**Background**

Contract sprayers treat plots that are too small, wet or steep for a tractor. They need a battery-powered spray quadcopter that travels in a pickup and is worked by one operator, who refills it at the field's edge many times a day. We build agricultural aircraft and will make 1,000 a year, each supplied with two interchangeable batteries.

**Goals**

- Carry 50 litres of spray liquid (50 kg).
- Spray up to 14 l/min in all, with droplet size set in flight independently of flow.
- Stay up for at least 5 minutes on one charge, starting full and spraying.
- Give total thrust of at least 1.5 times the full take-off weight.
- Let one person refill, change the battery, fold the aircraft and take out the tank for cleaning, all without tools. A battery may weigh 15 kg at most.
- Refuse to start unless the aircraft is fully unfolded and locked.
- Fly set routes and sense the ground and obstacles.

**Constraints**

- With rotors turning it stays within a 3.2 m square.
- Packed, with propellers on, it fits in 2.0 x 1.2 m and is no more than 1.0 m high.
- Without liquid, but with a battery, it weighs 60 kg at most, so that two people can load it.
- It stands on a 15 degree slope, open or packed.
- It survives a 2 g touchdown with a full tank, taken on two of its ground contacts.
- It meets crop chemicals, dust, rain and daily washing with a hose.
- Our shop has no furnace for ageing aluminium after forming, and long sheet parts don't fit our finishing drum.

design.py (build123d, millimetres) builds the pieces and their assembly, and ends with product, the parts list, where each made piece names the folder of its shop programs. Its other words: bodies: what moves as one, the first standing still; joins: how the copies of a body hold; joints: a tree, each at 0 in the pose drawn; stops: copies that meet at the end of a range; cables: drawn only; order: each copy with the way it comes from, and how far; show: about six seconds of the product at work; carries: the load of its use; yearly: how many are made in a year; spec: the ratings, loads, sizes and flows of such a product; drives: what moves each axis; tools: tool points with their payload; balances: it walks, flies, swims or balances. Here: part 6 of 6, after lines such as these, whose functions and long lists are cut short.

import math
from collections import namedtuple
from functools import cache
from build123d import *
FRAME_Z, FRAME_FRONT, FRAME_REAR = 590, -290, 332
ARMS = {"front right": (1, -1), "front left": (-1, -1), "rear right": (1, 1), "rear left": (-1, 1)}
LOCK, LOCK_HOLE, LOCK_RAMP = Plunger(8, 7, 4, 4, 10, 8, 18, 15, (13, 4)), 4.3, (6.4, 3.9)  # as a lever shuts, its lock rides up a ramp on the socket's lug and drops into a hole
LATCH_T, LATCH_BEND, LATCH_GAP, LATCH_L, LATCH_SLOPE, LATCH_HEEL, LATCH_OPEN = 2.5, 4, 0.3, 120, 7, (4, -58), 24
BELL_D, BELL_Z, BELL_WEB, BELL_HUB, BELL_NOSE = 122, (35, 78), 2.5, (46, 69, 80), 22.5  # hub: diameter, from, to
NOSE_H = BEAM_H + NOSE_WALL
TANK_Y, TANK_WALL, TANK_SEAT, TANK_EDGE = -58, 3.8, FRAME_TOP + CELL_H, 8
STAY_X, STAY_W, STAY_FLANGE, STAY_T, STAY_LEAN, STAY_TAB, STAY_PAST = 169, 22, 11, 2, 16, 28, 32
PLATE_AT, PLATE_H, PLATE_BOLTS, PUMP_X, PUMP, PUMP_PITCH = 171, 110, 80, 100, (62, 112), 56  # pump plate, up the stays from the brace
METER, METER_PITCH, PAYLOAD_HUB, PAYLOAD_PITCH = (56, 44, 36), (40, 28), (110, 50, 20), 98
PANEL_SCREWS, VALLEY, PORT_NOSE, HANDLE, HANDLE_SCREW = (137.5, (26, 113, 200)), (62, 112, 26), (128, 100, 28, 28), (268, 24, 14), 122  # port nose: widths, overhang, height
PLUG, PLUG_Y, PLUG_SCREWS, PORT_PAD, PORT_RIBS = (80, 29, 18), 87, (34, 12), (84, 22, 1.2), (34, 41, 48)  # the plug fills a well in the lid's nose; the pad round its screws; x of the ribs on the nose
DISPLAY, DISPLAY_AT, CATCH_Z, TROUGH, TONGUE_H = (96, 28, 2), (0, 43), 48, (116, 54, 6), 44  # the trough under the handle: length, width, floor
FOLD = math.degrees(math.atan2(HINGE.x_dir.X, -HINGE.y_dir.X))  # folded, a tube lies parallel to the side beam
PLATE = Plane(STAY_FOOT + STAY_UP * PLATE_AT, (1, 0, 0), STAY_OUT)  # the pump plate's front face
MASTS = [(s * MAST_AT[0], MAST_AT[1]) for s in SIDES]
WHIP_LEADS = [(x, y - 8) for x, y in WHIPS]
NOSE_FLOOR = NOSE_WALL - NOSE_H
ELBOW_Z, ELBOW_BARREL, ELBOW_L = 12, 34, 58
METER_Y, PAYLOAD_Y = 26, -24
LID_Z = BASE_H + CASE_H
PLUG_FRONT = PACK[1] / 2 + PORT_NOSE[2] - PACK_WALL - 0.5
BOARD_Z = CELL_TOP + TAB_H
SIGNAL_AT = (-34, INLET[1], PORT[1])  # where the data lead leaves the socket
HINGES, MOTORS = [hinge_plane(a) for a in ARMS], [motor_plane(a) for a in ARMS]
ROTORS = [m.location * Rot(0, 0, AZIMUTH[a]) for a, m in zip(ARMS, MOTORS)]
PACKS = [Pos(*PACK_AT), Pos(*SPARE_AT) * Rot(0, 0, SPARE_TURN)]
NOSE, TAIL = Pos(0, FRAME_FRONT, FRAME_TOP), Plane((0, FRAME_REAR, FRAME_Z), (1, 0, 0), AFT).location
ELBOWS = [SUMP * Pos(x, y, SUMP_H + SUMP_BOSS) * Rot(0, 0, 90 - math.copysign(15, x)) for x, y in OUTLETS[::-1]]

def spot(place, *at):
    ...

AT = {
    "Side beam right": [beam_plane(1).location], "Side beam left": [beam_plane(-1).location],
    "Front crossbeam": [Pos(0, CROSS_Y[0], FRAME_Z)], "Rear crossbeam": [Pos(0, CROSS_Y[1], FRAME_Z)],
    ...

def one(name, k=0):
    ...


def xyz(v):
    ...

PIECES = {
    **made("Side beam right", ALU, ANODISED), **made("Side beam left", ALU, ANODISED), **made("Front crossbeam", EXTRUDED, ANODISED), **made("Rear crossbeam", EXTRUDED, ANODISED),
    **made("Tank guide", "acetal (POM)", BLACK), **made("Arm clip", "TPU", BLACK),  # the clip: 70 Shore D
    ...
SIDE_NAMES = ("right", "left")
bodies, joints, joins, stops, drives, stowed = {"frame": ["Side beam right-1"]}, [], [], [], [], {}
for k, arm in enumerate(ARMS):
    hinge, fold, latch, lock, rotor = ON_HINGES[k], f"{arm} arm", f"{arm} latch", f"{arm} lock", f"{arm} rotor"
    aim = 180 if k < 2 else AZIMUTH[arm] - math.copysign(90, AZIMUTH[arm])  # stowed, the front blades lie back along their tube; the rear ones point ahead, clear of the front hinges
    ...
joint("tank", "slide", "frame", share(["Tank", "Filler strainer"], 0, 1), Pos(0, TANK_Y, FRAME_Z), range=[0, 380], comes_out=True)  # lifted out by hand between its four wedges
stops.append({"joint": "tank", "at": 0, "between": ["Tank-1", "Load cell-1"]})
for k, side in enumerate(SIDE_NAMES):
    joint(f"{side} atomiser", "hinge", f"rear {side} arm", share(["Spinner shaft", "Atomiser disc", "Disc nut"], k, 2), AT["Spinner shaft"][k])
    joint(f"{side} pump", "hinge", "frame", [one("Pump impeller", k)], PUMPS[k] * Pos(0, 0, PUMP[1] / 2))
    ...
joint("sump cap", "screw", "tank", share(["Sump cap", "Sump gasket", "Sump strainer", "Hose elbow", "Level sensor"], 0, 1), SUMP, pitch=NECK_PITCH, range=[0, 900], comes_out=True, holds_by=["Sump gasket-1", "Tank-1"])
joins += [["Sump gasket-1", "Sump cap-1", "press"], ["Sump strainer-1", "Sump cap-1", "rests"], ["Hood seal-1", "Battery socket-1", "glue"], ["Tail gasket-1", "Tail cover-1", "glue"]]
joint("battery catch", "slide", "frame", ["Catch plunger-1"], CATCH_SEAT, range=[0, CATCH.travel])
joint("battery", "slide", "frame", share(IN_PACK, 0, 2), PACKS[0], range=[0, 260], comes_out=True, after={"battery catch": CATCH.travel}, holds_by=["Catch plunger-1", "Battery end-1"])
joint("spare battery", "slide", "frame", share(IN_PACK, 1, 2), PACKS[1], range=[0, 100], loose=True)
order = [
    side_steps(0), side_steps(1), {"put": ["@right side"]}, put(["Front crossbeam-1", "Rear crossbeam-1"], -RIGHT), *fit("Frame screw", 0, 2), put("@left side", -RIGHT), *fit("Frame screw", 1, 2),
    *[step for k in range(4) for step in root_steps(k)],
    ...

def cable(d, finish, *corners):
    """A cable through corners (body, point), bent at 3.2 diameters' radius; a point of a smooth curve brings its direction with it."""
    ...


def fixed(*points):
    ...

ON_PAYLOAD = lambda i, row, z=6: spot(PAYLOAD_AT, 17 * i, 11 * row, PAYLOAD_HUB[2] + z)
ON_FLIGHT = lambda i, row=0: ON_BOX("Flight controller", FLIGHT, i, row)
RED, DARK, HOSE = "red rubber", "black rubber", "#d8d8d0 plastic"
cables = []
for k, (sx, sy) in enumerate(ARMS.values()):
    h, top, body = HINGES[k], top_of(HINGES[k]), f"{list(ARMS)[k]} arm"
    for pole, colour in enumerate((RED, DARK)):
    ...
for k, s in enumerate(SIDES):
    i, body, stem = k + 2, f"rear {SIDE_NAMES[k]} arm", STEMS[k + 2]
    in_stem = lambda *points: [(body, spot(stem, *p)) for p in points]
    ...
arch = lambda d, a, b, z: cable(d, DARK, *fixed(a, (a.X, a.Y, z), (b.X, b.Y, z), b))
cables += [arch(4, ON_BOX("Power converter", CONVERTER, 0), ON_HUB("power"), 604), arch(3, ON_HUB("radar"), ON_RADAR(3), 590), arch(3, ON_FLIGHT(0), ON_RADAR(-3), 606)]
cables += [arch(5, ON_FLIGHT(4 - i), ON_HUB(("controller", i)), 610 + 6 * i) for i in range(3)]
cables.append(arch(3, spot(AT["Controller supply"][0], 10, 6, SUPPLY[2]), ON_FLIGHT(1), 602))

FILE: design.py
for k, ((x, y), whip) in enumerate(zip(MASTS, WHIP_LEADS)):
    socket, z, foot = ON_FLIGHT(2 - k, 1), (626, 620)[k], NOSE_FLOOR + 6
    cables.append(cable(2.5, DARK, *fixed(socket, (socket.X, socket.Y, z), (x, FRAME_FRONT + y - 36, z), spot(NOSE, x, y - 36, foot), spot(NOSE, x, y - 9, foot))))
    cables.append(arch(2.5, ON_FLIGHT(3 - 3 * k, 1), spot(NOSE, *whip, -NOSE_H), (621, 604)[k]))
cables += [cable(3, DARK, *fixed(ON_PAYLOAD(0, -1), ON_PAYLOAD(0, -1, 20), *[PLATE.from_local_coords((0, METER_Y, z)) for z in (-STAY_T - PAYLOAD_HUB[2] - 20, 0)])),
           cable(3, DARK, *fixed(ON_PAYLOAD(0, 1), ON_PAYLOAD(0, 1, 20), *[PLATE.from_local_coords((0, -PLATE_H / 2 - 8, z)) for z in (-STAY_T - PAYLOAD_HUB[2] - 20, 20)],
                                 spot(AT["Level sensor"][0], 0, 70, 2), spot(AT["Level sensor"][0], 0, 7, 2)))]
for pack, body in zip(PACKS, ("battery", "spare battery")):
    board, port = BOARD_Z + 2, LID_Z + PLUG[2] / 2
    for d, colour, x in ((10, RED, 24), (10, RED, 12), (10, DARK, -12), (10, DARK, -24), (3, DARK, SIGNAL_AT[0])):
        cables.append(cable(d, colour, *[(body, spot(pack, x, y, z)) for y, z in ((34, board), (34, port), (PLUG_FRONT - PLUG[1], port))]))
    cables.append(cable(3, DARK, *[(body, spot(pack, *DISPLAY_AT, z)) for z in (board, LID_Z + VALLEY[2])]))

spin = lambda turns: {**{f"{arm} rotor": 360 * turns for arm in ARMS}, **{f"{side} {what}": 720 * turns for side in SIDE_NAMES for what in ("pump", "atomiser")}}
product = {
    "name": "Agricultural spray quadcopter, 50 litres",
    "yearly": 1000,
    "pieces": PIECES,
    "bodies": bodies,
    "joins": joins,
    "joints": joints,
    "stops": stops,
    "drives": drives,
    "tools": [{"on": "Tank-1", "at": [0, TANK_Y, FRAME_Z], "payload_kg": 50}],
    "balances": True,
    "carries": [{"on": ["Tank-1"], "newtons": 490}],
    "cables": cables,
    "order": order,
    "show": [{"move": spin(5), "seconds": 2.5, "steady": True}, {"move": {f"{arm} lock": LOCK.travel for arm in ARMS}, "seconds": 0.3},
             {"move": {**{f"{arm} latch": LATCH_OPEN for arm in ARMS}, **{j: v for arm in ARMS for j, v in stowed[arm].items()}}, "seconds": 1}, {"move": {f"{arm} lock": 0 for arm in ARMS}, "seconds": 0.2},
             *[{"move": {f"{end} {side} arm": round(FOLD, 1)}, "seconds": 0.8} for side in SIDE_NAMES for end in ("rear", "front")]],
    "spec": {
        "grams": 58100,  # 31.5 kg of aircraft, and two batteries of 13.3 kg, in its bay and beside it
        "volts": 68.4, "watts": 14500,
        "loads": [{"on": one("Rotor bell", k), "newtons": 440, "way": xyz(MOTORS[k].z_dir), "at": xyz(spot(ROTORS[k], 0, 0, BELL_HUB[2]))} for k in (0, 2)],  # full thrust
        "flows": [{"of": "water", "bar": 0.05, "in": [0, TANK_Y, FRAME_Z], "out": xyz(spot(ELBOWS[0], ELBOW_L - 2, 0, ELBOW_Z)), "bore": 8}],  # from there the hoses lead on
    },
}
